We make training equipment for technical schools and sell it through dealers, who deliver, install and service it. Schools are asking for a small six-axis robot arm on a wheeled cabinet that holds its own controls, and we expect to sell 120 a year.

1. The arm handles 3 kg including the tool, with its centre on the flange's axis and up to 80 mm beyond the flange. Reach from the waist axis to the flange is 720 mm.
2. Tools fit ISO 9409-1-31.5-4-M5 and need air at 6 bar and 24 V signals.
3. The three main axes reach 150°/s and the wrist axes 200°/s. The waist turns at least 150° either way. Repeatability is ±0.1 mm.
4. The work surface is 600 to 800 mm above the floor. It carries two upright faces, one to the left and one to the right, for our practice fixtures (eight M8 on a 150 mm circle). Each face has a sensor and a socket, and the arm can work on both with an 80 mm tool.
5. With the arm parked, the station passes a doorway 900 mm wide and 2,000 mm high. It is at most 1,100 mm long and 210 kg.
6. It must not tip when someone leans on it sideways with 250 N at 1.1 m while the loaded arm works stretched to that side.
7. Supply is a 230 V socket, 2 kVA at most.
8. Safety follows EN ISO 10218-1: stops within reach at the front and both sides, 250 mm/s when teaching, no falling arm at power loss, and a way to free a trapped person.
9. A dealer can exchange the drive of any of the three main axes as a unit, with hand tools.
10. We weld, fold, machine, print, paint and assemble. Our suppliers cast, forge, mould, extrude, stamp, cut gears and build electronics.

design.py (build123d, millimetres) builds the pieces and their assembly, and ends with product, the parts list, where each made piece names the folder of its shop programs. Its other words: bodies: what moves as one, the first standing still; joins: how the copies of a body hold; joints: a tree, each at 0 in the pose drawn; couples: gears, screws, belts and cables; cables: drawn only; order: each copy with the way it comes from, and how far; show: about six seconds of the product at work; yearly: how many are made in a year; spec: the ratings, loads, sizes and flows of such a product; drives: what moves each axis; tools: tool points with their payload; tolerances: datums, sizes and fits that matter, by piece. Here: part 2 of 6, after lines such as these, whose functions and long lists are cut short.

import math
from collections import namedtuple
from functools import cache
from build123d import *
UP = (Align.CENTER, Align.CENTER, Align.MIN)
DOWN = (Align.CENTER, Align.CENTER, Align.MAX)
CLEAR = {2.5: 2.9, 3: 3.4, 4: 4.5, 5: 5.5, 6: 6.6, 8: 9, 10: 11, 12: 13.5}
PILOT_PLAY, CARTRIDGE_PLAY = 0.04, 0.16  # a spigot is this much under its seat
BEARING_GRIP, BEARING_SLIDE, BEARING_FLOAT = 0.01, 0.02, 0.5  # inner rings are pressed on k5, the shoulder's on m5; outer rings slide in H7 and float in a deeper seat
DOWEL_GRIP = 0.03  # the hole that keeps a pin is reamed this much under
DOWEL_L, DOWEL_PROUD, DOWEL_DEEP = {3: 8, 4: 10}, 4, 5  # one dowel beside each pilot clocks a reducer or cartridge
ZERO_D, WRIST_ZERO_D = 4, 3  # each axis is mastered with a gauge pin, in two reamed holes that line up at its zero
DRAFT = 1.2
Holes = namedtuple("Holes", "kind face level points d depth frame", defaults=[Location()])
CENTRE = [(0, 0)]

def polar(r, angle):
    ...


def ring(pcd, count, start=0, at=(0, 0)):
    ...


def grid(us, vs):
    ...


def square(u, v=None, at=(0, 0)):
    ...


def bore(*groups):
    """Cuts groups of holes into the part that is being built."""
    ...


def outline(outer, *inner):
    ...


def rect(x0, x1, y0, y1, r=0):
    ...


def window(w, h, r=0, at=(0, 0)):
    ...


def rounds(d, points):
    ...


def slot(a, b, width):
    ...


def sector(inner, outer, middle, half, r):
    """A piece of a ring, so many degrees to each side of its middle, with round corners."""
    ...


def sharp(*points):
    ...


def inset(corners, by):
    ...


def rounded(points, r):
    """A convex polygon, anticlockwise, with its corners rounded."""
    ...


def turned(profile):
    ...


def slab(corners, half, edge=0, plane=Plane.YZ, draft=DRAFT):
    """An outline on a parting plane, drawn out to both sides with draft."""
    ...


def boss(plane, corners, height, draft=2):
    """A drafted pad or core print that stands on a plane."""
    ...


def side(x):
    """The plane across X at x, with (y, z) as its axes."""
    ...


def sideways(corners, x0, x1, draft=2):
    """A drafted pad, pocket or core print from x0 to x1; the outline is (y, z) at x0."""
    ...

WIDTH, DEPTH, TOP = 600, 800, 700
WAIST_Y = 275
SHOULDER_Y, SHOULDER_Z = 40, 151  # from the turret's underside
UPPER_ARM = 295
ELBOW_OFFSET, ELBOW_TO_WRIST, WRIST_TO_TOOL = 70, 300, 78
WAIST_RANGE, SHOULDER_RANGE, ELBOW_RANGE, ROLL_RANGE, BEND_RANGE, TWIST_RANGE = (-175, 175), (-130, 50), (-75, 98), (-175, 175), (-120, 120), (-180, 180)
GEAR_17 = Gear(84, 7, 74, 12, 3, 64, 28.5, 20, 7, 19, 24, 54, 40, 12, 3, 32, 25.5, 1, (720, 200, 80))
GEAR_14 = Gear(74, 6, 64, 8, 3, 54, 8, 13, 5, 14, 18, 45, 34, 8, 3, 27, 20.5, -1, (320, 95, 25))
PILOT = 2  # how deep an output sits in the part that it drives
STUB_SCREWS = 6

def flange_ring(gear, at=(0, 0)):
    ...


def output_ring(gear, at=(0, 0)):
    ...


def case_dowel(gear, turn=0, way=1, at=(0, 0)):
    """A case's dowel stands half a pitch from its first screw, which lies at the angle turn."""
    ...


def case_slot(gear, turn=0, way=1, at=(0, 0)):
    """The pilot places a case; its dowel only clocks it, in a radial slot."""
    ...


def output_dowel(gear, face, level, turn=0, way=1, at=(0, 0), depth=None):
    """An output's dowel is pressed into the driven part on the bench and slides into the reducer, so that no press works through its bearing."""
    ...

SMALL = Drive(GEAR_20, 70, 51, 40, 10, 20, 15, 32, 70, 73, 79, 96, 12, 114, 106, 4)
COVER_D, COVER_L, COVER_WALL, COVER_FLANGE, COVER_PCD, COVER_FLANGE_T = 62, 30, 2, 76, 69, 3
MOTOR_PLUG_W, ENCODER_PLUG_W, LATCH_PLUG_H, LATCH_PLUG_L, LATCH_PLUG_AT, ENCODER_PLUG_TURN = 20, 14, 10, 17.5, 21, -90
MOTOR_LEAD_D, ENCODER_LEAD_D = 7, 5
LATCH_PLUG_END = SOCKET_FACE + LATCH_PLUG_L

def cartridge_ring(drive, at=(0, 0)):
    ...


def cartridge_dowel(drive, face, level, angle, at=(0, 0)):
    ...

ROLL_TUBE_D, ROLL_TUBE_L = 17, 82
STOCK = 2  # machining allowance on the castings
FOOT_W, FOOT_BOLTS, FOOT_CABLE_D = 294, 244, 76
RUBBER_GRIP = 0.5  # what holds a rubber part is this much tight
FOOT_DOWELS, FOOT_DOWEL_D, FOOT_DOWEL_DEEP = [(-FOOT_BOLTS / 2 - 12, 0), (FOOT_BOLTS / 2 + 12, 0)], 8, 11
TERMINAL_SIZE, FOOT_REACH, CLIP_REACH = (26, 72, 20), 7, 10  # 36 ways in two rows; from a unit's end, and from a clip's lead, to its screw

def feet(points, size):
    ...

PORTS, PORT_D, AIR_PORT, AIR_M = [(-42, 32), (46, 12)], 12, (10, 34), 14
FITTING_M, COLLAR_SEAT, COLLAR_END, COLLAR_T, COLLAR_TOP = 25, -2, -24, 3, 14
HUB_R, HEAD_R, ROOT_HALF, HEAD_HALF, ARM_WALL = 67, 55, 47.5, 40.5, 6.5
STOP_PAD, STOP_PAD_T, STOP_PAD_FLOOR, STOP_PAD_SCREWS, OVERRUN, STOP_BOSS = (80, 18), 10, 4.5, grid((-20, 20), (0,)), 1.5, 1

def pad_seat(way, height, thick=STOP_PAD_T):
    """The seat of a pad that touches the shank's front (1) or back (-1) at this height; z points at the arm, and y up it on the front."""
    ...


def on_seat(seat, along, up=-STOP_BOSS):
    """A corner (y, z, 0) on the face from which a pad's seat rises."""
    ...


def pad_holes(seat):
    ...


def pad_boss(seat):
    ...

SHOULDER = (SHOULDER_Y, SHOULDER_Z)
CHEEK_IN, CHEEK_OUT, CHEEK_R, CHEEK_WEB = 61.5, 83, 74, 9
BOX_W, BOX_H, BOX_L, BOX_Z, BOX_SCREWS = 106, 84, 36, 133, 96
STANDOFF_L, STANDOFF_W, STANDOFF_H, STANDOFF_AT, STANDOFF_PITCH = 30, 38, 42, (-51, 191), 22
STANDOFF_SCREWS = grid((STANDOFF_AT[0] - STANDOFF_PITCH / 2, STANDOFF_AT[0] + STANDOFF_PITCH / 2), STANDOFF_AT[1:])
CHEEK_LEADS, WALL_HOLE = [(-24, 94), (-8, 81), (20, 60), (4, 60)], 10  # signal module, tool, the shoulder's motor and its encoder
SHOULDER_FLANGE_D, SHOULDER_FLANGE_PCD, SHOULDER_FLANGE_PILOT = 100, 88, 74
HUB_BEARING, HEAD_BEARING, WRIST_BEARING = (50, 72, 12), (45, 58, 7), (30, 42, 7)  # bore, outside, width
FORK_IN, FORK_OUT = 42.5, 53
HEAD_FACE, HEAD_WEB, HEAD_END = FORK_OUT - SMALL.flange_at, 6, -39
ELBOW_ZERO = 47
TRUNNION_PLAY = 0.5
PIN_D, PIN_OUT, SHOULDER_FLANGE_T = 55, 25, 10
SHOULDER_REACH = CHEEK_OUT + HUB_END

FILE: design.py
SHOULDER_FLANGE = [(HUB_BEARING[0] - 0.06, -SHOULDER_REACH), (HUB_BEARING[0] + 6, -SHOULDER_REACH), (HUB_BEARING[0] + 6, 2 - SHOULDER_REACH), (SHOULDER_FLANGE_PILOT - TRUNNION_PLAY, 2 - SHOULDER_REACH),
                   (SHOULDER_FLANGE_PILOT - TRUNNION_PLAY, 0), (SHOULDER_FLANGE_D, 0), (SHOULDER_FLANGE_D, SHOULDER_FLANGE_T, 1.5), (HUB_BEARING[0] - 0.06, SHOULDER_FLANGE_T)]
SHOULDER_FLANGE_HOLES = dict(
    sunk=Holes("flat", "+Z", SHOULDER_FLANGE_T, ring(SHOULDER_FLANGE_PCD, 6), 9.5, 4),
    screws=Holes("clear", "+Z", SHOULDER_FLANGE_T - 4, ring(SHOULDER_FLANGE_PCD, 6), CLEAR[5], SHOULDER_FLANGE_T - 4),
    jacks=Holes("thread", "+Z", SHOULDER_FLANGE_T, ring(SHOULDER_FLANGE_PCD, 2, 30), 5, SHOULDER_FLANGE_T))
PIN_IN = SHOULDER_FLANGE_T + SHOULDER_REACH + HUB_BEARING[2]
SHOULDER_PIN = [(0, PIN_OUT - 6), (40, PIN_OUT - 6), (40, -PIN_IN), (HUB_BEARING[0] + 0.02, -PIN_IN, 1), (HUB_BEARING[0] + 0.02, 0), (PIN_D, 0), (PIN_D, PIN_OUT, 1.5), (0, PIN_OUT)]
ELBOW_TRUNNION_D, ELBOW_TRUNNION_PCD, ELBOW_TRUNNION_PILOT, ELBOW_TRUNNION_T = 80, 70, 60, 13
ELBOW_REACH = FORK_OUT + HEAD_END
ELBOW_TRUNNION = [(0, 8), (32, 8), (32, -ELBOW_REACH - HEAD_BEARING[2]), (HEAD_BEARING[0] + BEARING_GRIP, -ELBOW_REACH - HEAD_BEARING[2]), (HEAD_BEARING[0] + BEARING_GRIP, -ELBOW_REACH), (HEAD_BEARING[0] + 4, -ELBOW_REACH),
                  (HEAD_BEARING[0] + 4, 3 - ELBOW_REACH), (ELBOW_TRUNNION_PILOT - TRUNNION_PLAY, 3 - ELBOW_REACH), (ELBOW_TRUNNION_PILOT - TRUNNION_PLAY, 0), (ELBOW_TRUNNION_D, 0),
                  (ELBOW_TRUNNION_D, ELBOW_TRUNNION_T - 4), (ELBOW_TRUNNION_D - 20, ELBOW_TRUNNION_T - 4), (ELBOW_TRUNNION_D - 20, ELBOW_TRUNNION_T + 2, 2), (36, ELBOW_TRUNNION_T + 2), (36, 22, 1), (0, 22)]
ELBOW_TRUNNION_HOLES = Holes("clear", "+Z", ELBOW_TRUNNION_T - 4, ring(ELBOW_TRUNNION_PCD, 6), CLEAR[4], ELBOW_TRUNNION_T - 4)
ELBOW_TRUNNION_JACKS = ELBOW_TRUNNION_HOLES._replace(kind="thread", points=ring(ELBOW_TRUNNION_PCD, 2, 30), d=4)


def make_shoulder_flange():
    with BuildPart() as flange:
        revolve(turned(SHOULDER_FLANGE), Axis.Z)
        bore(*SHOULDER_FLANGE_HOLES.values())
    return flange.part


def make_shoulder_pin():
    with BuildPart() as pin:
        revolve(turned(SHOULDER_PIN), Axis.Z)
    return pin.part


def make_elbow_trunnion():
    with BuildPart() as trunnion:
        revolve(turned(ELBOW_TRUNNION), Axis.Z)
        bore(ELBOW_TRUNNION_HOLES, ELBOW_TRUNNION_JACKS)
    return trunnion.part


# ---------------------------------------------------------------- elbow housing: y runs along the forearm

ELBOW_HALF, ELBOW_BACK, ELBOW_SILL, ELBOW_DECK, ELBOW_TOP = 66, -68, 22, 64, 145
BULKHEAD, ROLL_SEAT = 45, 100
ROLL_CENTRES, BEND_CENTRES = 45, 96  # belts of 210 and 300
ROLL_AXIS, ROLL_MOTOR = (0, ELBOW_OFFSET), (0, ELBOW_OFFSET + ROLL_CENTRES)
NOSE = [(38, ELBOW_HALF - 0.5, ELBOW_TOP, 15), (74, 62, ELBOW_TOP, 24), (106, 46, 116, 43)]  # y, half width, top, corner radius
ROLL_PLATE_EARS, BEND_PLATE_EARS = 33, 28
HOOD_SCREWS = grid((-55, 55), (-52, 30))
ELBOW_TERMINAL_SIZE, ELBOW_TERMINALS_AT = (20, 52, 16), grid((-34, 34), (-7,))
# The wrist's leads twist between two saddles on the roll axis, one on this deck and one in the forearm; a trough keeps them off the deck
SADDLE_Y, SADDLE_X, SADDLE_Z, SADDLE_W, SADDLE_FOOT = -48, 12, ELBOW_OFFSET - ELBOW_DECK, 10, 2.5
TROUGH, TROUGH_DEEP = rect(-8, 8, SADDLE_Y + SADDLE_W / 2 + 1, 30, 6.5), 2
ELBOW_PADS = [Rot(way * OVERRUN - limit, 0, 0) * Pos(0, 0, -UPPER_ARM) * pad_seat(way, height) for limit, way, height in zip(ELBOW_RANGE, (1, -1), (222, 231))]
ROLL_SLOT = case_slot(GEAR_17, 90, -1, ROLL_AXIS)
ELBOW_HOLES = dict(
    right_face=Holes("round", "+X", FORK_OUT + STOCK, CENTRE, SMALL.flange + 4, STOCK),
    drive_seat=Holes("seat", "+X", FORK_OUT, CENTRE, SMALL.pilot, FORK_OUT - FORK_IN + 1),
    drive=Holes("thread", "+X", FORK_OUT, cartridge_ring(SMALL), SMALL.m, FORK_OUT - FORK_IN),
    drive_dowel=cartridge_dowel(SMALL, "+X", FORK_OUT, 270),
    left_face=Holes("round", "-X", -FORK_OUT - STOCK, CENTRE, SMALL.flange + 4, STOCK),
    pin_seat=Holes("seat", "-X", -FORK_OUT, CENTRE, ELBOW_TRUNNION_PILOT, FORK_OUT - FORK_IN + 1),
    pin=Holes("thread", "-X", -FORK_OUT, ring(ELBOW_TRUNNION_PCD, 6), 4, FORK_OUT - FORK_IN),
    zero=Holes("ream", "-X", -FORK_OUT, [(ELBOW_ZERO, 0)], ZERO_D, FORK_OUT - FORK_IN + 1),
    roll_seat=Holes("seat", "+Y", ROLL_SEAT, [ROLL_AXIS], GEAR_17.body + PILOT_PLAY, GEAR_17.depth + 2),
    roll=Holes("tap", "+Y", ROLL_SEAT, flange_ring(GEAR_17, ROLL_AXIS), 3, 8),
    roll_zero=Holes("ream", "+Z", ELBOW_TOP, [(0, 68)], WRIST_ZERO_D, 3),  # a bridge gauge spans from here to the forearm's
    front_pad=pad_holes(ELBOW_PADS[0]),
    rear_pad=pad_holes(ELBOW_PADS[1]),
    motor=Holes("thread", "-Y", BULKHEAD, grid((-ROLL_PLATE_EARS, ROLL_PLATE_EARS), ROLL_MOTOR[1:]), 4, 9),
    hood=Holes("tap", "+Z", ELBOW_DECK, HOOD_SCREWS, 4, 8),
    earth=Holes("tap", "+Z", ELBOW_DECK, [(-54, -32)], 4, 8),
    terminals=Holes("tap", "+Z", ELBOW_DECK, feet(ELBOW_TERMINALS_AT, ELBOW_TERMINAL_SIZE), 3, 6),
    saddle=Holes("tap", "+Z", ELBOW_DECK, grid((-SADDLE_X, SADDLE_X), (SADDLE_Y,)), 3, 7))


def nose_section(y, half, top, r, wall=0):
    """A section of the housing's nose; top and bottom fall away from the parting."""
    low, fall = ELBOW_SILL + 0.5 + 2.25 * wall, 0.03 * (half - r)
    half, top, r = half - wall, top - wall, r - wall
    corners = [(r - half, low + fall + r, r), (0, low, 0), (half - r, low + fall + r, r), (half - r, top - fall - r, r), (0, top, 0), (r - half, top - fall - r, r)]
    return Plane.XZ.offset(-y) * outline(corners)


@cache
def elbow_body():
    fork_r = SMALL.flange / 2 + 1.5
    with BuildPart() as body:
        loft([nose_section(*row) for row in NOSE], ruled=True)
        add(slab(rect(BULKHEAD - STOCK - 1.5, ROLL_SEAT + STOCK + 1, 0, 160), ELBOW_HALF + 5), mode=Mode.INTERSECT)
        add(slab([(ELBOW_BACK + 12, ELBOW_SILL + 12, 12), (54, ELBOW_SILL + 6, 6), (54, ELBOW_DECK - 1, 4.5), (ELBOW_BACK + 4.5, ELBOW_DECK - 1, 4.5)], ELBOW_HALF, 2))
        add(slab([(0, 0, fork_r), (45, 34, 10), (-50, 34, 10)], FORK_OUT + STOCK + 0.5))
        add(slab(rect(52, 88, ELBOW_SILL - 0.5, 40, 2), FORK_IN))  # under the front pad
        for way in (-1, 1):
            add(sideways([(0, 0, fork_r + 2.5)], way * (ELBOW_HALF + 2), way * (FORK_OUT + STOCK)), mode=Mode.SUBTRACT)
    return body.part


@cache
def elbow_cores():
    with BuildPart() as fork:
        (nose, sill), (inner, outer) = [[on_seat(seat, along) for along in ends] for seat, ends in zip(ELBOW_PADS, ((-16, 19), (-11, 16)))]
        add(slab([(-92, -72, 8), (nose[0] - 8, -72, 8), nose, sill, (0, 0, HEAD_R + 3), (-32, 50, 0), inner, outer, (-92, outer[1] - 8, 8)], FORK_IN))
        add([pad_boss(seat) for seat in ELBOW_PADS], mode=Mode.SUBTRACT)
        add(sideways([(0, 0, SMALL.pilot / 2 - 1.5)], FORK_IN - 2, ELBOW_HALF + 20))
        add(sideways([(0, 0, ELBOW_TRUNNION_PILOT / 2 - 1.5)], 2 - FORK_IN, -ELBOW_HALF - 20))
    with BuildPart() as room:
        loft([nose_section(*row, wall=6) for row in [(BULKHEAD + 9, 64, ELBOW_TOP, 19), NOSE[1], (88, 55, 132, 32)]], ruled=True)
        add(sideways([(0, 0, HEAD_R + 18)], -70, 70, 0), mode=Mode.SUBTRACT)
        add(slab([(22, 63, 3), (44, 49, 3), (62, 49, 3), (62, 135.5, 3), (22, 135.5, 3)], 26))
        extrude(Plane.XZ.offset(-80) * outline([(*ROLL_AXIS, GEAR_17.body / 2 - STOCK)]), -50)
    return [fork.part, room.part]


def make_elbow_housing():
    with BuildPart() as elbow:
        add(elbow_body())
        for core in elbow_cores():
            add(core, mode=Mode.SUBTRACT)
        split(bisect_by=Plane.XZ.offset(-ROLL_SEAT), keep=Keep.TOP)
        extrude(Plane.XY.offset(ELBOW_DECK) * outline(rect(-80, 80, -80, BULKHEAD)), 100, mode=Mode.SUBTRACT)
        extrude(Plane.XY.offset(ELBOW_DECK) * outline(TROUGH), -TROUGH_DEEP, mode=Mode.SUBTRACT)
        bore(*ELBOW_HOLES.values())
        extrude(Plane.XZ.offset(-ROLL_SEAT) * outline(ROLL_SLOT), DOWEL_DEEP, mode=Mode.SUBTRACT)
    return elbow.part


HOOD_HALF, HOOD_BACK, HOOD_LOW, HOOD_TOP, HOOD_R, HOOD_FACET, HOOD_WALL, HOOD_PAD = 68, -85, 51, 147, 16, 12, 2, 4.5
HOOD_FITTING, HOOD_MOTOR_LEAD, HOOD_ENCODER_LEAD, HOOD_PLAY = (-8, 108), (-30, 84), (14, 75), 0.8


def make_elbow_cover():
    rim = rect(-HOOD_HALF, HOOD_HALF, HOOD_LOW, HOOD_TOP, HOOD_R)
    with BuildPart() as hood:
        extrude(Plane.XZ.offset(-HOOD_BACK) * outline(rim), HOOD_BACK - BULKHEAD + 0.3)
        chamfer(hood.faces().sort_by(Axis.Y)[0].edges(), HOOD_FACET)
        with BuildPart(mode=Mode.SUBTRACT) as room:
            extrude(Plane.XZ.offset(-HOOD_BACK - HOOD_WALL) * outline(inset(rim, HOOD_WALL)), HOOD_BACK - BULKHEAD)
            chamfer(room.faces().sort_by(Axis.Y)[0].edges(), HOOD_FACET - HOOD_WALL / 2)
            with Locations(*[(x, y, ELBOW_DECK) for x, y in HOOD_SCREWS]):  # wells for its four screws
                Cylinder(6.5, HOOD_TOP - ELBOW_DECK, align=UP, mode=Mode.SUBTRACT)
            with Locations((0, ELBOW_BACK - HOOD_PLAY, ELBOW_DECK)):  # a lip that shuts the gap above the rear pad
                Box(2 * HOOD_HALF, HOOD_WALL, ELBOW_DECK - HOOD_LOW, align=(Align.CENTER, Align.MAX, Align.MAX), mode=Mode.SUBTRACT)
        for way in (-1, 1):  # pads under the fittings' nuts
            extrude(side(way * (HOOD_HALF - 1)) * outline([(*HOOD_FITTING, 22)]), way * (1 - HOOD_PAD))
        with Locations((0, ELBOW_BACK - HOOD_PLAY, ELBOW_DECK)):
            Box(200, 200, 30, align=(Align.CENTER, Align.MIN, Align.MAX), mode=Mode.SUBTRACT)
        with Locations(*[(x, y, ELBOW_DECK + 5) for x, y in HOOD_SCREWS]):
            Cylinder(4.25, 100, align=UP, mode=Mode.SUBTRACT)
            Cylinder(CLEAR[4] / 2, 12, mode=Mode.SUBTRACT)
        extrude(Plane.YZ * outline([(*HOOD_FITTING, FITTING_M / 2 + 0.25)]), 80, both=True, mode=Mode.SUBTRACT)
        for at, d in ((HOOD_MOTOR_LEAD, MOTOR_LEAD_D), (HOOD_ENCODER_LEAD, ENCODER_LEAD_D)):
            extrude(Plane.YZ * outline([(*at, d / 2 + 1.5)]), 80, mode=Mode.SUBTRACT)
    return hood.part


# Servo motors with a 40 flange, 30 pilot, 46 bolt circle and 8 shaft, on slotted plates that tension their belts
SERVO_W, SERVO_PILOT, SERVO_PCD, SERVO_SHAFT, SERVO_SHAFT_L, SERVO_FLANGE, SERVO_100, SERVO_50 = 40, 30, 46, 8, 25, 5, 95, 56
MOTOR_PLATE_T, MOTOR_PLATE_W = 3, 42
MOTOR_PLATE_HOLES = Holes("thread", "+Z", MOTOR_PLATE_T, ring(SERVO_PCD, 4, 45), 3, MOTOR_PLATE_T)


def motor_plate_blank(ears):
    """The belt pulls along x."""
    return [window(MOTOR_PLATE_W, 2 * ears + 11, 8), [(0, 0, SERVO_PILOT / 2 + 0.15)], *[slot((-1.5, y), (1.5, y), CLEAR[4]) for y in (-ears, ears)]]


def make_motor_plate(ears):
    with BuildPart() as plate:
        extrude(outline(*motor_plate_blank(ears)), MOTOR_PLATE_T)
        bore(MOTOR_PLATE_HOLES)
    return plate.part


# ---------------------------------------------------------------- forearm and wrist

ROLL_FACE = ROLL_SEAT + GEAR_17.seat
WRIST_Y = ELBOW_TO_WRIST - ROLL_FACE
FOREARM_HALF, FOREARM_GAP, FOREARM_H, FOREARM_TIP, FOREARM_NECK_R, FOREARM_REAR_WALL, FOREARM_WALL = 48, 40, 44, 41, 36, 9, 7.5
GAP_Y, MOTOR_SEAT_X, BEND_MOTOR_Y = 114.5, -35, WRIST_Y - BEND_CENTRES
BEND_AXIS = (WRIST_Y, 0)
FOREARM_SIDE = [(17, 16 - FOREARM_H, 16), (95, 30 - FOREARM_H, 30), (*BEND_AXIS, FOREARM_TIP), (95, FOREARM_H - 30, 30), (17, FOREARM_H - 16, 16)]
FOREARM_SCREWS, FOREARM_EARTH_X, FOREARM_FLAT = grid((30, 125), (-38, 38)), -31, 33.5
FOREARM_GAP_CUT = rect(-FOREARM_GAP, FOREARM_GAP, GAP_Y, WRIST_Y + 70, 10)
FOREARM_WALL_CUT, FOREARM_WALL_DEEP = rect(FOREARM_REAR_WALL, 47, -FOREARM_FLAT, FOREARM_FLAT, 9.5), 75
SADDLE_ANGLE, SADDLE_ANGLE_T, SADDLE_ANGLE_L, SADDLE_ANGLE_Y, SADDLE_ANGLE_FEET = (30, 50), 5, 14, 29, (12, 24)  # stands on the flat and carries the forearm's saddle
SADDLE_ANGLE_SCREWS = [(-SADDLE_Z - u, SADDLE_ANGLE_Y) for u in SADDLE_ANGLE_FEET]
SADDLE_ANGLE_HOLES = dict(
    saddle=Holes("thread", "-X", 0, grid((FOREARM_FLAT - SADDLE_X, FOREARM_FLAT + SADDLE_X), (SADDLE_ANGLE_L / 2,)), 3, SADDLE_ANGLE_T),
    foot=Holes("thread", "-Y", 0, grid(SADDLE_ANGLE_FEET, (SADDLE_ANGLE_L / 2,)), 3, SADDLE_ANGLE_T))
MOTOR_SEAT_CUT = rect(BEND_MOTOR_Y - 24, BEND_MOTOR_Y + 23, -34, 34, 6.5)
WRIST_TRUNNION_D, WRIST_TRUNNION_PCD, WRIST_TRUNNION_PILOT, WRIST_TRUNNION_T, WRIST_TRUNNION_BORE = 62, 54, 44, 3, 25
BEND_ZERO, WRIST_CLIP = (20, 28), (136, 22)  # the first in the wrist's coordinates
TOOL_SOCKET_AT, TOOL_AIR_AT, TOOL_SOCKET_M, SERVICE_Z = (18, 53), (-18, 53), 16, FOREARM_H - 1.5
BEND_SLOT, BEND_SLOT_DEEP = case_slot(GEAR_14, 180, 1, BEND_AXIS), FOREARM_HALF - FOREARM_GAP + 0.5
FOREARM_HOLES = dict(
    roll_seat=Holes("seat", "-Y", -PILOT, CENTRE, GEAR_17.out + PILOT_PLAY, PILOT),
    relief=Holes("flat", "-Y", 0, CENTRE, GEAR_17.shaft + 2, 1.5),
    tube=Holes("ream", "-Y", 1.5, CENTRE, ROLL_TUBE_D + 0.03, FOREARM_REAR_WALL),
    roll=Holes("clear", "-Y", 0, ring(GEAR_17.out_pcd, GEAR_17.out_count, 15), CLEAR[3], FOREARM_REAR_WALL),
    roll_dowel=output_dowel(GEAR_17, "-Y", 0, 75, -1),
    earth=Holes("thread", "-Y", -PILOT, [(FOREARM_EARTH_X, 0)], 4, FOREARM_REAR_WALL + PILOT),
    bend_seat=Holes("seat", "-X", -FOREARM_HALF, [BEND_AXIS], GEAR_14.body + PILOT_PLAY, FOREARM_HALF - FOREARM_GAP + 3),
    bend_sunk=Holes("flat", "-X", -FOREARM_HALF, flange_ring(GEAR_14, BEND_AXIS), 6.2, 3.2),
    bend=Holes("clear", "-X", 3.2 - FOREARM_HALF, flange_ring(GEAR_14, BEND_AXIS), CLEAR[3], FOREARM_HALF - FOREARM_GAP - 1),
    motor=Holes("tap", "-X", MOTOR_SEAT_X, grid((BEND_MOTOR_Y,), (-BEND_PLATE_EARS, BEND_PLATE_EARS)), 4, 9),
    left_cover=Holes("tap", "-X", -FOREARM_HALF, FOREARM_SCREWS, 3, 8),
    pin_seat=Holes("seat", "+X", FOREARM_HALF, [BEND_AXIS], WRIST_TRUNNION_PILOT, FOREARM_HALF - FOREARM_GAP + 3),
    pin=Holes("thread", "+X", FOREARM_HALF, ring(WRIST_TRUNNION_PCD, 4, 45, BEND_AXIS), 3, FOREARM_HALF - FOREARM_GAP + STOCK + 1),
    right_cover=Holes("tap", "+X", FOREARM_HALF, FOREARM_SCREWS, 3, 8),
    clip=Holes("thread", "+X", FOREARM_HALF, [(WRIST_CLIP[0], WRIST_CLIP[1] - CLIP_REACH)], 3, FOREARM_HALF - FOREARM_GAP + STOCK + 1),
    bend_zero=Holes("ream", "+X", FOREARM_HALF, [(WRIST_Y + BEND_ZERO[1], -BEND_ZERO[0])], WRIST_ZERO_D, FOREARM_HALF - FOREARM_GAP + STOCK + 1),
    angle_sunk=Holes("flat", "-Z", -FOREARM_H, SADDLE_ANGLE_SCREWS, 6.2, 4),
    angle=Holes("clear", "-Z", 4 - FOREARM_H, SADDLE_ANGLE_SCREWS, CLEAR[3], FOREARM_H - FOREARM_FLAT - 4),
    roll_zero=Holes("ream", "+Z", FOREARM_H, [(0, 24)], WRIST_ZERO_D, 6),
    services=Holes("round", "+Z", FOREARM_H, [TOOL_SOCKET_AT, TOOL_AIR_AT], 22, FOREARM_H - SERVICE_Z),
    tool_socket=Holes("thread", "+Z", SERVICE_Z, [TOOL_SOCKET_AT], TOOL_SOCKET_M, FOREARM_WALL),
    tool_air=Holes("thread", "+Z", SERVICE_Z, [TOOL_AIR_AT], AIR_M, FOREARM_WALL))


@cache
def forearm_body():
    with BuildPart() as body:
        add(slab(FOREARM_SIDE, FOREARM_HALF + STOCK))
        with Locations(Plane.XZ.offset(-8)):
            Cone(FOREARM_NECK_R + 6, FOREARM_NECK_R, 14, align=UP)
        add(slab(rect(-PILOT - STOCK - 0.5, 250, -60, 60), FOREARM_HALF + 5), mode=Mode.INTERSECT)
        rib, front, half = SERVO_W / 2 + 2.5, GAP_Y - 7.5, 32
        thin = FOREARM_H - FOREARM_WALL
        rear = [(FOREARM_REAR_WALL + STOCK + 7, 7 - half, 7), (34, -half - 4, -4), (44, 4 - thin, 4)]
        seat = [(BEND_MOTOR_Y - 15, 4 - thin, 4), (BEND_MOTOR_Y - 5, -rib - 4, -4), (front - 4, 4 - rib, 4)]
        for way, lower in ((-1, rear + seat), (1, rear + [(front - 5, 6 - thin, 5)])):
            add(sideways(lower + [(y, -z, r) for y, z, r in lower[::-1]], 0, way * (FOREARM_HALF + 5), -DRAFT), mode=Mode.SUBTRACT)
        add(sideways(inset(MOTOR_SEAT_CUT, 1.5), -FOREARM_HALF - 5, MOTOR_SEAT_X - STOCK, DRAFT), mode=Mode.SUBTRACT)
    return body.part


@cache
def forearm_cores():
    with BuildPart() as gap:
        add(slab(rect(GAP_Y + STOCK, WRIST_Y + 62, -64, 64, 4), FOREARM_GAP + 5))
        extrude(outline(inset(FOREARM_GAP_CUT, STOCK)), 70, both=True, mode=Mode.INTERSECT)
        add(sideways([(*BEND_AXIS, GEAR_14.body / 2 - 1.5)], 4 - FOREARM_GAP, -FOREARM_HALF - 20))
        add(sideways([(*BEND_AXIS, WRIST_TRUNNION_PILOT / 2 - 1.5)], FOREARM_GAP - 4, FOREARM_HALF + 20))
        extrude(Plane.XZ.offset(12 - GAP_Y) * outline(window(48, SERVO_W + 5, 6)), -20)  # a driver 250 long reaches the roll reducer's screws through this window
    return [gap.part]


def make_forearm():
    with BuildPart() as forearm:
        add(forearm_body())
        add(forearm_cores(), mode=Mode.SUBTRACT)
        with Locations((0, -PILOT, 0)):
            Box(2 * FOREARM_HALF, 300, 100, align=(Align.CENTER, Align.MIN, Align.CENTER), mode=Mode.INTERSECT)
        extrude(outline(FOREARM_GAP_CUT), 50, both=True, mode=Mode.SUBTRACT)
        extrude(side(-FOREARM_HALF) * outline(FOREARM_WALL_CUT), FOREARM_WALL_DEEP, mode=Mode.SUBTRACT)
        extrude(side(MOTOR_SEAT_X) * outline(MOTOR_SEAT_CUT), -20, mode=Mode.SUBTRACT)
        bore(*FOREARM_HOLES.values())
        extrude(side(-FOREARM_HALF) * outline(BEND_SLOT), BEND_SLOT_DEEP, mode=Mode.SUBTRACT)
    return forearm.part


def make_saddle_angle():
    (w, h), t = SADDLE_ANGLE, SADDLE_ANGLE_T
    with BuildPart() as angle:
        extrude(outline(sharp((0, 0), (w, 0), (w, t), (t, t), (t, h), (0, h))), SADDLE_ANGLE_L)
        bore(*SADDLE_ANGLE_HOLES.values())
    return angle.part


SHELL_H, SHELL_WALL, SHELL_SEAT = 18, 2.5, 4
SHELL_REAR_R, SHELL_TAPER = 62, 10  # the covers taper to the rear about the roll axis, so that they roll past the upper arm with the elbow folded


def shell_cone(r):
    """A cone about the roll axis, in a cover's coordinates, of this radius at the forearm's rear."""
    length = WRIST_Y + FOREARM_TIP
    return Solid.make_cone(r, r + length * math.tan(math.radians(SHELL_TAPER)), length, Plane((0, 0, -FOREARM_HALF), x_dir=(0, 0, -1), z_dir=(1, 0, 0)))


def make_forearm_cover():
    rim = inset(FOREARM_SIDE, 1.2)
    with BuildPart() as shell:
        extrude(outline(rim), SHELL_H)
        fillet(shell.faces().sort_by(Axis.Z)[-1].edges(), 10)
        add(shell_cone(SHELL_REAR_R), mode=Mode.INTERSECT)
        with BuildPart(mode=Mode.SUBTRACT) as room:
            extrude(outline(inset(rim, SHELL_WALL)), SHELL_H - SHELL_WALL)
            fillet(room.faces().sort_by(Axis.Z)[-1].edges(), 10 - SHELL_WALL)
            add(shell_cone(SHELL_REAR_R - SHELL_WALL), mode=Mode.INTERSECT)
            with Locations(*FOREARM_SCREWS):
                Cylinder(5, SHELL_H, align=UP, mode=Mode.SUBTRACT)
        with Locations(*[(y, z, SHELL_SEAT) for y, z in FOREARM_SCREWS]):
            Cylinder(CLEAR[3] / 2, 10, mode=Mode.SUBTRACT)
        for y, z in FOREARM_SCREWS:
            extrude(Plane.XY.offset(SHELL_SEAT) * outline(slot((y, z), (y, 1.3 * z), 6.5)), SHELL_H, mode=Mode.SUBTRACT)
    return shell.part


# The wrist's z is the last axis, its x the bend axis.
BEND_FACE = GEAR_14.seat - FOREARM_GAP
BEND_DOWEL_PROUD = PILOT  # ends level with the seat's rim, so that the wrist slides into the fork
OUTPUT_HUB_T, TOOL_FLANGE_T = 6, 12  # 6 of the spigot stand free above the screws' heads

TWIST_FACE = WRIST_TO_TOOL - OUTPUT_HUB_T - TOOL_FLANGE_T
TWIST_SEAT, WRIST_NOSE_T, WRIST_BACK, WRIST_RIGHT, WRIST_HALF, TWIST_MOTOR_Z = TWIST_FACE - GEAR_14.seat, 9.5, -26, 36.5, 27, 23.5
WRIST_OUTLINE = rect(BEND_FACE - PILOT, WRIST_RIGHT, -WRIST_HALF, WRIST_HALF, 4)
WRIST_STEP = 0.5  # the body's corners end below the nose
WRIST_POCKET = window(SERVO_W + 3, SERVO_W + 3, 6.5)
WRIST_CHANNEL, WRIST_CHANNEL_END = rect(14, 28, -8, 8, 3.5), -14  # takes the last motor's leads from its plugs to the bend axis
WRIST_CAP_ROOM, WRIST_CAP_H = WRIST_POCKET[:2] + [(21.5, -7, 6.5), (21.5, 7, 6.5)] + WRIST_POCKET[2:], 20.5
WAY_D, SPOOL_AT, SPOOL_DISC_T = WRIST_BEARING[1] - 1.5, 21.5, 7
WRIST_CAP_SCREWS = grid((27.5,), (-21, 21)) + grid((-24.5,), (-22.5, 22.5))
WRIST_HOLES = dict(
    twist_seat=Holes("seat", "+Z", TWIST_SEAT, CENTRE, GEAR_14.body + PILOT_PLAY, GEAR_14.depth + 0.2),
    motor_seat=Holes("seat", "+Z", TWIST_SEAT - GEAR_14.depth - 0.2, CENTRE, SERVO_PILOT + PILOT_PLAY, TWIST_SEAT - GEAR_14.depth - TWIST_MOTOR_Z + 1),
    twist=Holes("tap", "+Z", TWIST_SEAT, ring(GEAR_14.pcd, GEAR_14.count, 22.5), 3, 7),
    twist_dowel=Holes("ream", "+Z", TWIST_SEAT, case_dowel(GEAR_14, 180 / GEAR_14.count), GEAR_14.m, DOWEL_DEEP),
    twist_zero=Holes("ream", "+Y", GEAR_14.od / 2, [(0, TWIST_SEAT - WRIST_NOSE_T / 2)], WRIST_ZERO_D, 5),  # a bridge gauge spans from here to the tool flange's dowel hole
    motor=Holes("thread", "+Z", TWIST_SEAT - GEAR_14.depth - 0.2, ring(SERVO_PCD, 4, 45), 3, TWIST_SEAT - GEAR_14.depth - 0.2 - TWIST_MOTOR_Z),
    cap=Holes("tap", "-Z", WRIST_BACK, WRIST_CAP_SCREWS, 2.5, 6),
    bend_seat=Holes("seat", "-X", BEND_FACE - PILOT, CENTRE, GEAR_14.out + PILOT_PLAY, PILOT),
    bend=Holes("clear", "-X", BEND_FACE, output_ring(GEAR_14), CLEAR[3], 5),
    bend_dowel=output_dowel(GEAR_14, "-X", BEND_FACE, -90, depth=7),
    bend_zero=Holes("ream", "+X", WRIST_RIGHT, [BEND_ZERO], WRIST_ZERO_D, 5),
    bearing=Holes("seat", "+X", WRIST_RIGHT, CENTRE, WRIST_BEARING[1] + BEARING_SLIDE, WRIST_BEARING[2] + BEARING_FLOAT),
    way=Holes("round", "+X", WRIST_RIGHT - WRIST_BEARING[2], CENTRE, WAY_D, 11.5),
    spool=Holes("clear", "-Y", -WRIST_HALF, [(SPOOL_AT + SPOOL_DISC_T / 2, 0)], CLEAR[3], WRIST_HALF - WAY_D / 2),
    bend_sunk=Holes("flat", "+X", -SERVO_W / 2 - 1.5, output_ring(GEAR_14), 6.2, 2))


def make_wrist_housing():
    with BuildPart() as wrist:
        extrude(Plane.XY.offset(WRIST_BACK) * outline(WRIST_OUTLINE), TWIST_SEAT - WRIST_BACK - WRIST_NOSE_T)
        with Locations((0, 0, TWIST_SEAT)):
            Cylinder(GEAR_14.od / 2, WRIST_NOSE_T, align=DOWN)
        extrude(Plane.XY.offset(TWIST_SEAT) * outline(window(100, 100), [(0, 0, GEAR_14.od / 2)]), -WRIST_NOSE_T - WRIST_STEP, mode=Mode.SUBTRACT)
        extrude(Plane.XY.offset(WRIST_BACK) * outline(WRIST_POCKET), TWIST_MOTOR_Z - WRIST_BACK, mode=Mode.SUBTRACT)
        extrude(Plane.XY.offset(WRIST_BACK) * outline(WRIST_CHANNEL), WRIST_CHANNEL_END - WRIST_BACK, mode=Mode.SUBTRACT)
        bore(*WRIST_HOLES.values())
    return wrist.part


def make_wrist_cap():
    with BuildPart() as cap:
        extrude(outline(WRIST_OUTLINE), 3)
        extrude(outline(inset(WRIST_CAP_ROOM, -1.8)), WRIST_CAP_H)
        fillet(cap.faces().sort_by(Axis.Z)[-1].edges(), 3)
        extrude(outline(WRIST_CAP_ROOM), WRIST_CAP_H - 2, mode=Mode.SUBTRACT)
        with Locations(*[(x, y, 3) for x, y in WRIST_CAP_SCREWS]):
            Hole(CLEAR[2.5] / 2)
    return cap.part


# The last motor's two leads, laced side by side, lie like a clock spring between a spool that turns with the wrist and a tray on the forearm.
# Their free 310 wrap 640 degrees against the tray's wall and 930 on the spool; the bend uses 670 to 910. Angles run from y toward z, levels out from the forearm's side.
SERVO_LEAD_D, COIL_PITCH, COIL_IN, COIL_OUT, COIL_EXIT, COIL_WRAP = 3, 3.2, 14, 32, 105, 790
COIL_FLOOR, COIL_WALL, CLIP_BORE, CLIP_Z = 6, 1.5, 7, 4.7
COIL_LEVELS, COIL_EAR_T = [COIL_FLOOR + COIL_PITCH / 2, COIL_FLOOR + 3 * COIL_PITCH / 2], COIL_FLOOR + COIL_PITCH - CLIP_Z
# From the coil the leads wind in through the spool's window, one behind the other, and run on along its bore through a rubber bung, which grips them
SPOOL_D, SPOOL_BORE, SPOOL_END, SPOOL_WINDOW_L, SPOOL_TURN, SPOOL_STAGGER = WRIST_TRUNNION_BORE - 1, 21, 62, 12, 200, 30
BUNG_AT, BUNG_T, BUNG_R = 34, 4, 7.5
SPOOL_ENTRY = COIL_EXIT - COIL_WRAP + 90
BUNG_LEADS = [polar(BUNG_R, SPOOL_ENTRY - SPOOL_TURN - k * SPOOL_STAGGER) for k in (0, 1)]
BUNG = [[(0, 0, (SPOOL_BORE + RUBBER_GRIP) / 2)], *rounds(SERVO_LEAD_D, BUNG_LEADS)]


def make_cable_spool():
    """z is the wrist's x."""
    with BuildPart() as spool:
        revolve(turned([(SPOOL_BORE - 2, SPOOL_AT), (WAY_D - 0.4, SPOOL_AT), (WAY_D - 0.4, SPOOL_AT + SPOOL_DISC_T), (SPOOL_D, SPOOL_AT + SPOOL_DISC_T), (SPOOL_D, SPOOL_END, 0.3),
                        (SPOOL_BORE, SPOOL_END, 0.3), (SPOOL_BORE, BUNG_AT), (SPOOL_BORE - 2, BUNG_AT)]), Axis.Z)
        extrude(Plane.XY.offset(SPOOL_AT) * outline(slot((0, 0), (0, -WAY_D), 12)), BUNG_AT - SPOOL_AT - 1.5, mode=Mode.SUBTRACT)
        extrude(Plane.XY.offset(SPOOL_END) * outline(sector(5, SPOOL_D, SPOOL_ENTRY - 85, 85, 1)), -SPOOL_WINDOW_L, mode=Mode.SUBTRACT)
        with Locations(side(-WAY_D / 2) * Pos(0, SPOOL_AT + SPOOL_DISC_T / 2)):
            Cylinder(TAPPING_PILOT / 2, 8.5, align=UP, mode=Mode.SUBTRACT)
    return spool.part


def make_spool_bung():
    with BuildPart() as bung:
        extrude(outline(*BUNG), BUNG_T)
    return bung.part


def make_coil_tray():
    """It is centred on the trunnion's flange, covers that one's screws, and shares the clip's screw."""
    room, top, (y, z) = 2 * COIL_OUT + SERVO_LEAD_D, COIL_FLOOR + 2 * COIL_PITCH + 0.4, (WRIST_CLIP[0] - WRIST_Y, WRIST_CLIP[1])
    with BuildPart() as tray:
        Cylinder(room / 2 + COIL_WALL, top, align=UP)
        extrude(outline(rect(y - 6, -20, z - CLIP_REACH - 6, z + 6, 3), [(y, z - CLIP_REACH, CLEAR[3] / 2)]), COIL_EAR_T)
        annulus(0, room, COIL_FLOOR, top, Mode.SUBTRACT)
        extrude(Plane.XY.offset(COIL_FLOOR) * outline(sector(COIL_OUT - 2, COIL_OUT + 8, COIL_EXIT + 18, 21, 1)), top, mode=Mode.SUBTRACT)
        annulus(0, WRIST_TRUNNION_D + 0.5, 0, WRIST_TRUNNION_T + 0.2, Mode.SUBTRACT)
        with Locations(*WRIST_TRUNNION_HOLES.points):
            Cylinder(3.3, COIL_FLOOR - 1.1, align=UP, mode=Mode.SUBTRACT)
        for corners in rounds(WRIST_TRUNNION_BORE + 2, CENTRE) + rounds(WRIST_ZERO_D + 1.5, [(BEND_ZERO[1], -BEND_ZERO[0])]):  # for the spool and the gauge pin
            extrude(outline(corners), top, mode=Mode.SUBTRACT)
    return tray.part


WRIST_REACH = FOREARM_HALF - WRIST_RIGHT
WRIST_TRUNNION = [(WRIST_TRUNNION_BORE, -WRIST_REACH - WRIST_BEARING[2]), (WRIST_BEARING[0] + BEARING_GRIP, -WRIST_REACH - WRIST_BEARING[2]), (WRIST_BEARING[0] + BEARING_GRIP, -WRIST_REACH), (WRIST_BEARING[0] + 3.5, -WRIST_REACH),
                  (WRIST_BEARING[0] + 3.5, -8), (WRIST_TRUNNION_PILOT - PILOT_PLAY, -8), (WRIST_TRUNNION_PILOT - PILOT_PLAY, 0), (WRIST_TRUNNION_D, 0), (WRIST_TRUNNION_D, WRIST_TRUNNION_T),
                  (WRIST_TRUNNION_BORE, WRIST_TRUNNION_T)]
WRIST_TRUNNION_HOLES = Holes("clear", "+Z", WRIST_TRUNNION_T, ring(WRIST_TRUNNION_PCD, 4, 45), CLEAR[3], WRIST_TRUNNION_T)
WRIST_TRUNNION_JACKS = WRIST_TRUNNION_HOLES._replace(kind="thread", points=ring(WRIST_TRUNNION_PCD, 2), d=3)
DRIVE_HUB_T, DRIVE_HUB_L, KEY_W, KEY_TOP = 4, 14, 3, 5.4
DRIVE_HUB = [(SERVO_SHAFT + 0.03, -DRIVE_HUB_T, 0.3), (GEAR_14.stub_d, -DRIVE_HUB_T), (GEAR_14.stub_d, 0), (GEAR_14.bore - PILOT_PLAY, 0), (GEAR_14.bore - PILOT_PLAY, DRIVE_HUB_L), (SERVO_SHAFT + 0.03, DRIVE_HUB_L, 0.3)]
DRIVE_HUB_HOLES = Holes("clear", "-Z", -DRIVE_HUB_T, ring(GEAR_14.stub_pcd, STUB_SCREWS), CLEAR[3], DRIVE_HUB_T)
# Tool flange to ISO 9409-1-31.5-4-M5
TOOL_D, TOOL_RECESS, TOOL_PCD, TOOL_RIM, TOOL_RIM_PCD, TOOL_RIM_T = 40, 20, 31.5, 57, 50, 3
OUTPUT_HUB = [(0, 0), (GEAR_14.out + PILOT_PLAY, 0), (GEAR_14.out + PILOT_PLAY, -PILOT), (TOOL_RIM, -PILOT), (TOOL_RIM, OUTPUT_HUB_T), (TOOL_RECESS - PILOT_PLAY, OUTPUT_HUB_T),
              (TOOL_RECESS - PILOT_PLAY, OUTPUT_HUB_T + 3), (0, OUTPUT_HUB_T + 3)]
OUTPUT_HUB_HOLES = dict(
    sunk=Holes("flat", "+Z", OUTPUT_HUB_T, output_ring(GEAR_14), 6.2, 3.2),
    output=Holes("clear", "+Z", OUTPUT_HUB_T - 3.2, output_ring(GEAR_14), CLEAR[3], OUTPUT_HUB_T - 3.2),
    output_dowel=output_dowel(GEAR_14, "+Z", OUTPUT_HUB_T, depth=OUTPUT_HUB_T + 1),
    flange_dowel=Holes("ream", "+Z", OUTPUT_HUB_T, ring(TOOL_RIM_PCD, 1), 3 - DOWEL_GRIP, OUTPUT_HUB_T + PILOT + 1),
    flange=Holes("thread", "+Z", OUTPUT_HUB_T, ring(TOOL_RIM_PCD, 8, 22.5), 3, OUTPUT_HUB_T + PILOT))
TOOL_FLANGE = [(TOOL_RECESS, 0), (TOOL_RIM, 0), (TOOL_RIM, TOOL_RIM_T), (TOOL_D - 0.02, TOOL_RIM_T), (TOOL_D - 0.02, TOOL_FLANGE_T), (TOOL_RECESS, TOOL_FLANGE_T)]
TOOL_FLANGE_HOLES = dict(
    rim=Holes("clear", "+Z", TOOL_RIM_T, OUTPUT_HUB_HOLES["flange"].points, CLEAR[3], TOOL_RIM_T),
    rim_dowel=Holes("ream", "+Z", TOOL_RIM_T, ring(TOOL_RIM_PCD, 1), 3, TOOL_RIM_T + 1),
    tool=Holes("thread", "+Z", TOOL_FLANGE_T, ring(TOOL_PCD, 4, 45), 5, TOOL_FLANGE_T),
    dowel=Holes("ream", "+Z", TOOL_FLANGE_T, [(0, TOOL_PCD / 2)], 5, TOOL_FLANGE_T + 1))


def make_wrist_trunnion():
    with BuildPart() as trunnion:
        revolve(turned(WRIST_TRUNNION), Axis.Z)
        bore(WRIST_TRUNNION_HOLES, WRIST_TRUNNION_JACKS)
    return trunnion.part


def make_drive_hub():
    with BuildPart() as hub:
        revolve(turned(DRIVE_HUB), Axis.Z)
        Box(KEY_TOP, KEY_W, 60, align=(Align.MIN, Align.CENTER, Align.CENTER), mode=Mode.SUBTRACT)
        bore(DRIVE_HUB_HOLES)
    return hub.part


def make_output_hub():
    with BuildPart() as hub:
        revolve(turned(OUTPUT_HUB), Axis.Z)
        bore(*OUTPUT_HUB_HOLES.values())
    return hub.part


def make_tool_flange():
    with BuildPart() as flange:
        revolve(turned(TOOL_FLANGE), Axis.Z)
        bore(*TOOL_FLANGE_HOLES.values())
    return flange.part


# ---------------------------------------------------------------- boxes on the turret

TAPPING_PILOT, BOX_SUNK_W, BOX_SUNK = 2.3, 7.5, 2
LID_W, LID_H, LID_T, LID_SCREWS = 84, 62, 4, square(72, 50)
BOARD_W, BOARD_H, BOARD_T, BOARD_Z, BOARD_HOLES = 70, 42, 1.6, 18, square(62, 34)
BOARD_OUTLINE = window(BOARD_W, BOARD_H, 2)


def make_junction_box():
    """z points away from the turret's wall."""
    with BuildPart() as box:
        extrude(outline(window(BOX_W, BOX_H, 10)), BOX_L - 10)
        loft([box.faces().sort_by(Axis.Z)[-1], Plane.XY.offset(BOX_L) * outline(window(BOX_W - 2, LID_H + 2, 10))], ruled=True)
        extrude(Plane.XY.offset(3) * outline(window(LID_W - 5, LID_H - 5, 3)), BOX_L, mode=Mode.SUBTRACT)
        extrude(outline(window(54, 34, 6)), 3, mode=Mode.SUBTRACT)
        for way in (-1, 1):  # lightening pockets
            extrude(outline(window(LID_W, 7, 3, (0, way * (BOX_H / 2 - 6.5)))), BOX_L - 12, mode=Mode.SUBTRACT)
        for points, height in ((LID_SCREWS, BOX_L), (BOARD_HOLES, BOARD_Z)):
            with Locations(*points):
                Cylinder(3.6, height, align=UP)
            with Locations(*[(x, y, height) for x, y in points]):
                Hole(TAPPING_PILOT / 2, 10)
        with Locations((-BOX_SCREWS / 2, 0, BOX_L), (BOX_SCREWS / 2, 0, BOX_L)):
            Hole(CLEAR[4] / 2)
        for way in (-1, 1):  # the seats of the screws' heads are open to the sides
            extrude(Plane.XY.offset(BOX_L) * outline(slot((way * BOX_SCREWS / 2, 0), (way * BOX_W / 2, 0), BOX_SUNK_W)), -BOX_SUNK, mode=Mode.SUBTRACT)
    return box.part


def make_junction_lid():
    with BuildPart() as lid:
        extrude(outline(window(LID_W, LID_H, 7)), LID_T)
        chamfer(lid.faces().sort_by(Axis.Z)[-1].edges(), 1.5)
        add(boss(Plane.XY.offset(LID_T), window(44, 5, 2.2, (0, 8)), 1.5, 20))
        with Locations(*[(x, y, LID_T) for x, y in LID_SCREWS]):
            Hole(1.7)
    return lid.part


def make_junction_board():
    with BuildPart() as board:
        extrude(outline(BOARD_OUTLINE, *rounds(3.2, BOARD_HOLES)), BOARD_T)
    return board.part


STANDOFF_OUTLINE = window(STANDOFF_W, STANDOFF_H, 8, (0, 10))
STANDOFF_HOLES = Holes("clear", "+Z", STANDOFF_L, grid((-STANDOFF_PITCH / 2, STANDOFF_PITCH / 2), (0,)), CLEAR[5], STANDOFF_L)


def make_standoff():
    with BuildPart() as block:
        extrude(outline(STANDOFF_OUTLINE), STANDOFF_L)
        bore(STANDOFF_HOLES)
    return block.part


# Signal housing beside the shoulder, in the turret's coordinates
CASE_X, CASE_SPLIT, CASE_OUT, CASE_Y, CASE_Z, CASE_KNEE, CASE_WALL = CHEEK_OUT + STANDOFF_L, 148, 186, (-74, 90), (48, 262), 141, 2
CASE_PAD, CASE_PAD_T = rect(CASE_Y[0] + 1, -22, 162, 246, 3), 6  # carries the housing on its stand-off
CASE_RECESS = rect(-120, -36, 0, 134, 20)  # room for the conduit
LID_FACET, LID_RISE = 10, 2  # a bevel leads from the seam up to the lid's rear face
CASE_SCREWS = grid((CASE_Y[0] + 6, CASE_Y[1] - 6), (CASE_KNEE + 10, CASE_Z[1] - 6))
BATTERY_AT, SIGNAL_AT, BATTERY_SIZE, SIGNAL_SIZE = (40, 225), (-15, 192), (32, 52, 18), (26, 66, 22)
CASE_UNIT_SCREWS = [(BATTERY_AT[0] + u, BATTERY_AT[1]) for u in (-33, 33)] + [(SIGNAL_AT[0], SIGNAL_AT[1] + v) for v in (-40, 40)]


def make_signal_housing():
    rear = Plane.XZ.offset(-CASE_Y[0])
    shape = [(CASE_X, CASE_Z[0]), (CASE_SPLIT - 4, CASE_Z[0]), (CASE_OUT - 6, CASE_KNEE), (CASE_OUT - 6, CASE_Z[1]), (CASE_X, CASE_Z[1])]
    with BuildPart() as case:
        extrude(rear * outline(rounded(shape, 5)), CASE_Y[0] - CASE_Y[1])
        extrude(Plane.YZ * outline(CASE_RECESS), 200, mode=Mode.SUBTRACT)
        with BuildPart(mode=Mode.SUBTRACT):
            extrude(rear.offset(-CASE_WALL) * outline(inset(rounded(shape, 5), CASE_WALL)), CASE_Y[0] - CASE_Y[1] + 2 * CASE_WALL)
            extrude(Plane.YZ * outline(inset(CASE_RECESS, -CASE_WALL)), 200, mode=Mode.SUBTRACT)
        with Locations(*[side(CASE_X + 1) * Pos(y, z) for y, z in CASE_SCREWS]):
            Cylinder(4.5, CASE_SPLIT - CASE_X, align=UP)
        extrude(side(CASE_X + 1) * outline(CASE_PAD), CASE_PAD_T - 1)
        extrude(side(CASE_SPLIT) * outline(rect(-100, 100, CASE_KNEE, 300)), 50, mode=Mode.SUBTRACT)
        with Locations(*[side(CASE_X + 1) * Pos(y, z) for y, z in CASE_UNIT_SCREWS]):
            Cylinder(4, 9, align=UP)
        with Locations(*[side(x) * Pos(y, z) for x, points in ((CASE_SPLIT, CASE_SCREWS), (CASE_X + 10, CASE_UNIT_SCREWS)) for y, z in points]):
            Cylinder(TAPPING_PILOT / 2, 8.5, align=DOWN, mode=Mode.SUBTRACT)
        plugs = [window(MOTOR_PLUG_W + 3, 50, 3, (SHOULDER_Y, SHOULDER_Z - LATCH_PLUG_END - 5)), window(28, ENCODER_PLUG_W + 3, 3, (SHOULDER_Y - LATCH_PLUG_END + 8, SHOULDER_Z))]
        for corners in [[(*SHOULDER, COVER_D / 2 + 2)], *plugs, *rounds(7, CHEEK_LEADS[:2]), *rounds(CLEAR[5], STANDOFF_SCREWS)]:
            extrude(side(CASE_X - 1) * outline(corners), CASE_PAD_T + 2, mode=Mode.SUBTRACT)
    return case.part


def make_signal_lid():
    rim = rect(*CASE_Y, CASE_KNEE + 0.4, CASE_Z[1], 3.5)
    with BuildPart() as lid:
        extrude(side(CASE_SPLIT) * outline(rim), CASE_OUT - CASE_SPLIT)
        fillet(lid.faces().sort_by(Axis.X)[-1].edges(), 3)
        facet = sharp((CASE_SPLIT, CASE_Y[0]), (CASE_SPLIT + LID_FACET, CASE_Y[0] - LID_RISE), (CASE_OUT - 5, CASE_Y[0] - LID_RISE), (CASE_OUT - 3, CASE_Y[0]))
        extrude(Plane.XY.offset(CASE_KNEE + 4) * outline(facet), CASE_Z[1] - CASE_KNEE - 8)
        extrude(side(CASE_SPLIT) * outline(inset(rim, CASE_WALL)), CASE_OUT - CASE_SPLIT - CASE_WALL, mode=Mode.SUBTRACT)
        with Locations(*[side(CASE_SPLIT) * Pos(y, z) for y, z in CASE_SCREWS]):
            Cylinder(5.5, CASE_OUT - CASE_SPLIT - 1, align=UP)
        with Locations(*[side(CASE_OUT) * Pos(y, z) for y, z in CASE_SCREWS]):
            CounterBoreHole(1.7, 3.75, CASE_OUT - CASE_SPLIT - 3)
    return lid.part


# ---------------------------------------------------------------- cabinet: a welded tube frame under a welded skin

SHEET, BEND_R, TUBE, TUBE_T, WORKTOP_T, PAD_T, PAD_W, CASTER_H = 1.5, 1.5, 40, 2, 12, 12, 114, 105
EDGE_BREAK = 0.3  # brushed onto the cut edges of skins and worktop
INNER_X, INNER_Y = WIDTH / 2 - SHEET, DEPTH / 2 - SHEET
FRAME_LOW, FRAME_HIGH = CASTER_H + PAD_T, TOP - WORKTOP_T
FLOOR_Z = FRAME_LOW + TUBE
POST_L, CROSS_RAIL_L, LONG_RAIL_L = FRAME_HIGH - FRAME_LOW, 2 * (INNER_X - TUBE), 2 * (INNER_Y - TUBE)
POST_X, POST_YS = INNER_X - TUBE / 2, (SHEET + TUBE / 2, DEPTH - SHEET - TUBE / 2)
BEARER_YS = (WAIST_Y - 93, WAIST_Y + 93)  # under the arm's foot; the front one also shuts the worktop's two slots from below
DOOR_HALF, DOOR_Z, DOOR_GAP, DOOR_DEEP = 248, (165, 645), 3, 20
LOCKS, LOCK_D = grid((-211, 211), (595,)), 16
PULLS, PULL_W, PULL_H, PULL_CUT = grid((-117, 117), (554,)), 96, 38, (76, 22)
PULL_SCREWS = [(x + u, z + 11) for x, z in PULLS for u in (-42.5, 42.5)]
PEGS = grid((-180, 180), (12,))
BAR_D, BAR_WALL, BAR_X, BAR_Z, BAR_OUT, BAR_R = 25, 2, 266, 640, 62, 40
HATCH_HALF, HATCH_Z, HATCH_LAP = 225, (185, 565), 25
CLINCH_HOLE = 5.4
HATCH_SCREWS = grid((-HATCH_HALF - 14, HATCH_HALF + 14), (200, 375, 550))
STATION_L, STATION_W, STATION_H, STATION_Z = 220, 35, 69, 635
STATION_Y, FAR_STATION_X, STATION_PINS, STATION_SCREWS = 150, -235, 6.5, ((-50, 50), (10, 90))
SIDE_FITTING, FAN_AT, FAN_W, FAN_SCREWS = (430, 570), (560, 330), 120, 105
# A stop button on each side and in front; main switch and brake release on the right
SWITCH_Z, SWITCH_D, SIDE_STOP_Y, FRONT_STOP_X, MAIN_SWITCH_Y, SELECTOR_Y, KEY_Y = 622, 22, 315, -85, 240, 170, 110
OUTRIGGER_Y, OUTRIGGER_X, OUTRIGGER_BOLTS = 60, 367, [(0, 180), (52, 176), (52, 208)]  # bolts along the side from the pin
OUTRIGGERS = [(sx, y, way) for y, way in ((OUTRIGGER_Y, 1), (DEPTH - OUTRIGGER_Y, -1)) for sx in (-1, 1)]
TRAY_Y, TRAY_L, TRAY_HALF, TRAY_FOOT, TRAY_H, TRAY_T = 400, 660, 195, 26, 22, 2
TRAY_BOLTS = square(2 * TRAY_HALF + 28, 500)


def skirted(half):
    """A skin's outline: it reaches down over the caster pads at both ends."""
    inner, low = half - PAD_W - SHEET, FRAME_LOW + 1
    return sharp((-half, CASTER_H), (-inner, CASTER_H), (-inner, low), (inner, low), (inner, CASTER_H), (half, CASTER_H), (half, TOP), (-half, TOP))


def vents(at, w, count):
    return [slot((at[0] - w / 2, at[1] + 10 * (k - (count - 1) / 2)), (at[0] + w / 2, at[1] + 10 * (k - (count - 1) / 2)), 5) for k in range(count)]


def station_holes(at, screws):
    return rounds(CLEAR[4], [(at + u, STATION_Z + STATION_PINS) for u in screws]) + rounds(WALL_HOLE, [(at + sum(screws) / 2, STATION_Z + STATION_PINS)])


def side_blank(left):
    bolts = [(y + way * u - DEPTH / 2, z) for sx, y, way in OUTRIGGERS if sx > 0 for u, z in OUTRIGGER_BOLTS]
    fan = (FAN_AT[0] - DEPTH / 2, FAN_AT[1])
    cuts = rounds(CLEAR[8], bolts) + rounds(FITTING_M + 0.5, [(SIDE_FITTING[0] - DEPTH / 2, SIDE_FITTING[1])]) + vents(fan, 84, 9)
    cuts += rounds(SWITCH_D + 0.3, [(y - DEPTH / 2, SWITCH_Z) for y in [SIDE_STOP_Y] + [MAIN_SWITCH_Y, SELECTOR_Y, KEY_Y] * (not left)])
    return [skirted(INNER_Y), *cuts, *(station_holes(STATION_Y - DEPTH / 2, STATION_SCREWS[0]) + rounds(CLEAR[4], square(FAN_SCREWS, at=fan)) if left else [])]


REAR_SKIN = [skirted(WIDTH / 2), rect(-DOOR_HALF, DOOR_HALF, *DOOR_Z, 1)]
FRONT_SKIN = [skirted(WIDTH / 2), rect(-HATCH_HALF, HATCH_HALF, *HATCH_Z, 10), *rounds(CLINCH_HOLE, HATCH_SCREWS), *station_holes(FAR_STATION_X, STATION_SCREWS[1]),
              *rounds(SWITCH_D + 0.3, [(FRONT_STOP_X, SWITCH_Z)])]
MAINS_AT, PENDANT_SOCKET_AT, GUARD_SOCKET_AT, HOLDER_AT = (-160, 240), (170, 240), (100, 240), (90, 490)
PENDANT_W, HOLDER_W, HOLDER_SCREWS = 230, 240, grid((-80, 80), (56,))
PANEL_EARTH_AT, FRAME_EARTH_AT, DOOR_EARTH_AT = (-90, 240), (POST_YS[1], 260), (-205, 240)
FRONT_PANEL = [rect(-HATCH_HALF - HATCH_LAP, HATCH_HALF + HATCH_LAP, HATCH_Z[0] - HATCH_LAP, HATCH_Z[1] + HATCH_LAP, 8), *rounds(CLEAR[4], HATCH_SCREWS),
               *rounds(20.3, [MAINS_AT, PENDANT_SOCKET_AT, GUARD_SOCKET_AT]), *rounds(CLEAR[4], [(HOLDER_AT[0] + x, HOLDER_AT[1] + z) for x, z in HOLDER_SCREWS])]
NOTCH = TUBE + 0.5
FLOOR = [sharp(*[(sx * (INNER_X - u), sy * (INNER_Y - v)) for sx, sy in ((1, -1), (1, 1), (-1, 1), (-1, -1)) for u, v in ((0, NOTCH), (NOTCH, NOTCH), (NOTCH, 0))[::sx * sy]]),
         *rounds(CLEAR[6], TRAY_BOLTS), *rounds(6.2, [(x, y - DEPTH / 2) for x, y in PEGS])]
STAND_Y, STAND_BOLTS = 640, (150, 90)  # far enough ahead for the arm's conduits to swing out as the waist turns
FIELD_BOX_AT, FIELD_BOX_SIZE, FIELD_BOX_SCREWS = (235, 505), (124, 60, 12), grid((-40, 12), (-18,))
WORKTOP = [window(2 * INNER_X, 2 * INNER_Y, 1), [(0, WAIST_Y - DEPTH / 2, FOOT_CABLE_D / 2)], [(0, STAND_Y - DEPTH / 2, 20)], [(FIELD_BOX_AT[0], FIELD_BOX_AT[1] - DEPTH / 2, 7)],
           *[slot((way * 226, -22), (way * 278, -22), 14) for way in (-1, 1)]]
WORKTOP_HOLES = dict(
    arm=Holes("thread", "+Z", WORKTOP_T, square(FOOT_BOLTS, at=(0, WAIST_Y - DEPTH / 2)), 12, WORKTOP_T),
    dowels=Holes("ream", "+Z", WORKTOP_T, [(x, y + WAIST_Y - DEPTH / 2) for x, y in FOOT_DOWELS], FOOT_DOWEL_D - DOWEL_GRIP, WORKTOP_T + 1),
    stand=Holes("thread", "+Z", WORKTOP_T, square(*STAND_BOLTS, (0, STAND_Y - DEPTH / 2)), 10, WORKTOP_T),
    field=Holes("thread", "+Z", WORKTOP_T, [(FIELD_BOX_AT[0] + x, FIELD_BOX_AT[1] - DEPTH / 2 + y) for x, y in FIELD_BOX_SCREWS], 4, WORKTOP_T))
CASTER_BOLTS, CASTER_X, CASTER_Y = 70, INNER_X - PAD_W / 2, SHEET + PAD_W / 2
CASTER_PAD, CASTER_PAD_HOLES = window(PAD_W, PAD_W, 1), Holes("thread", "+Z", PAD_T, square(CASTER_BOLTS), 8, PAD_T)
BACKING_T = 8
BACKING_PLATE = rect(SHEET + TUBE - OUTRIGGER_Y, 70, FLOOR_Z + SHEET, 226)
BACKING_HOLES = Holes("thread", "+Z", BACKING_T, OUTRIGGER_BOLTS, 8, BACKING_T)


def make_frame_tube(length, w=TUBE, h=TUBE, wall=TUBE_T):
    with BuildPart() as tube:
        extrude(outline(window(w, h, 1.5 * wall), window(w - 2 * wall, h - 2 * wall, wall / 2)), length)
    return tube.part


def open_edges(plate):
    """The edges of outline, openings and vents on both faces; round holes are covered by what they hold."""
    rims = [wire.edges() for face in plate.faces().filter_by(Plane.XY) for wire in face.wires()]
    return [edge for rim in rims if len(rim) > 1 for edge in rim]


def make_skin(blank):
    with BuildPart() as skin:
        extrude(outline(*blank), SHEET)
        chamfer(open_edges(skin), EDGE_BREAK)
    return skin.part


def make_worktop():
    with BuildPart() as top:
        extrude(outline(*WORKTOP), WORKTOP_T)
        chamfer(open_edges(top), EDGE_BREAK)
        bore(*WORKTOP_HOLES.values())
    return top.part


def make_caster_pad():
    with BuildPart() as pad:
        extrude(outline(CASTER_PAD), PAD_T)
        bore(CASTER_PAD_HOLES)
    return pad.part


def make_backing_plate():
    with BuildPart() as plate:
        extrude(outline(BACKING_PLATE), BACKING_T)
        bore(BACKING_HOLES)
    return plate.part
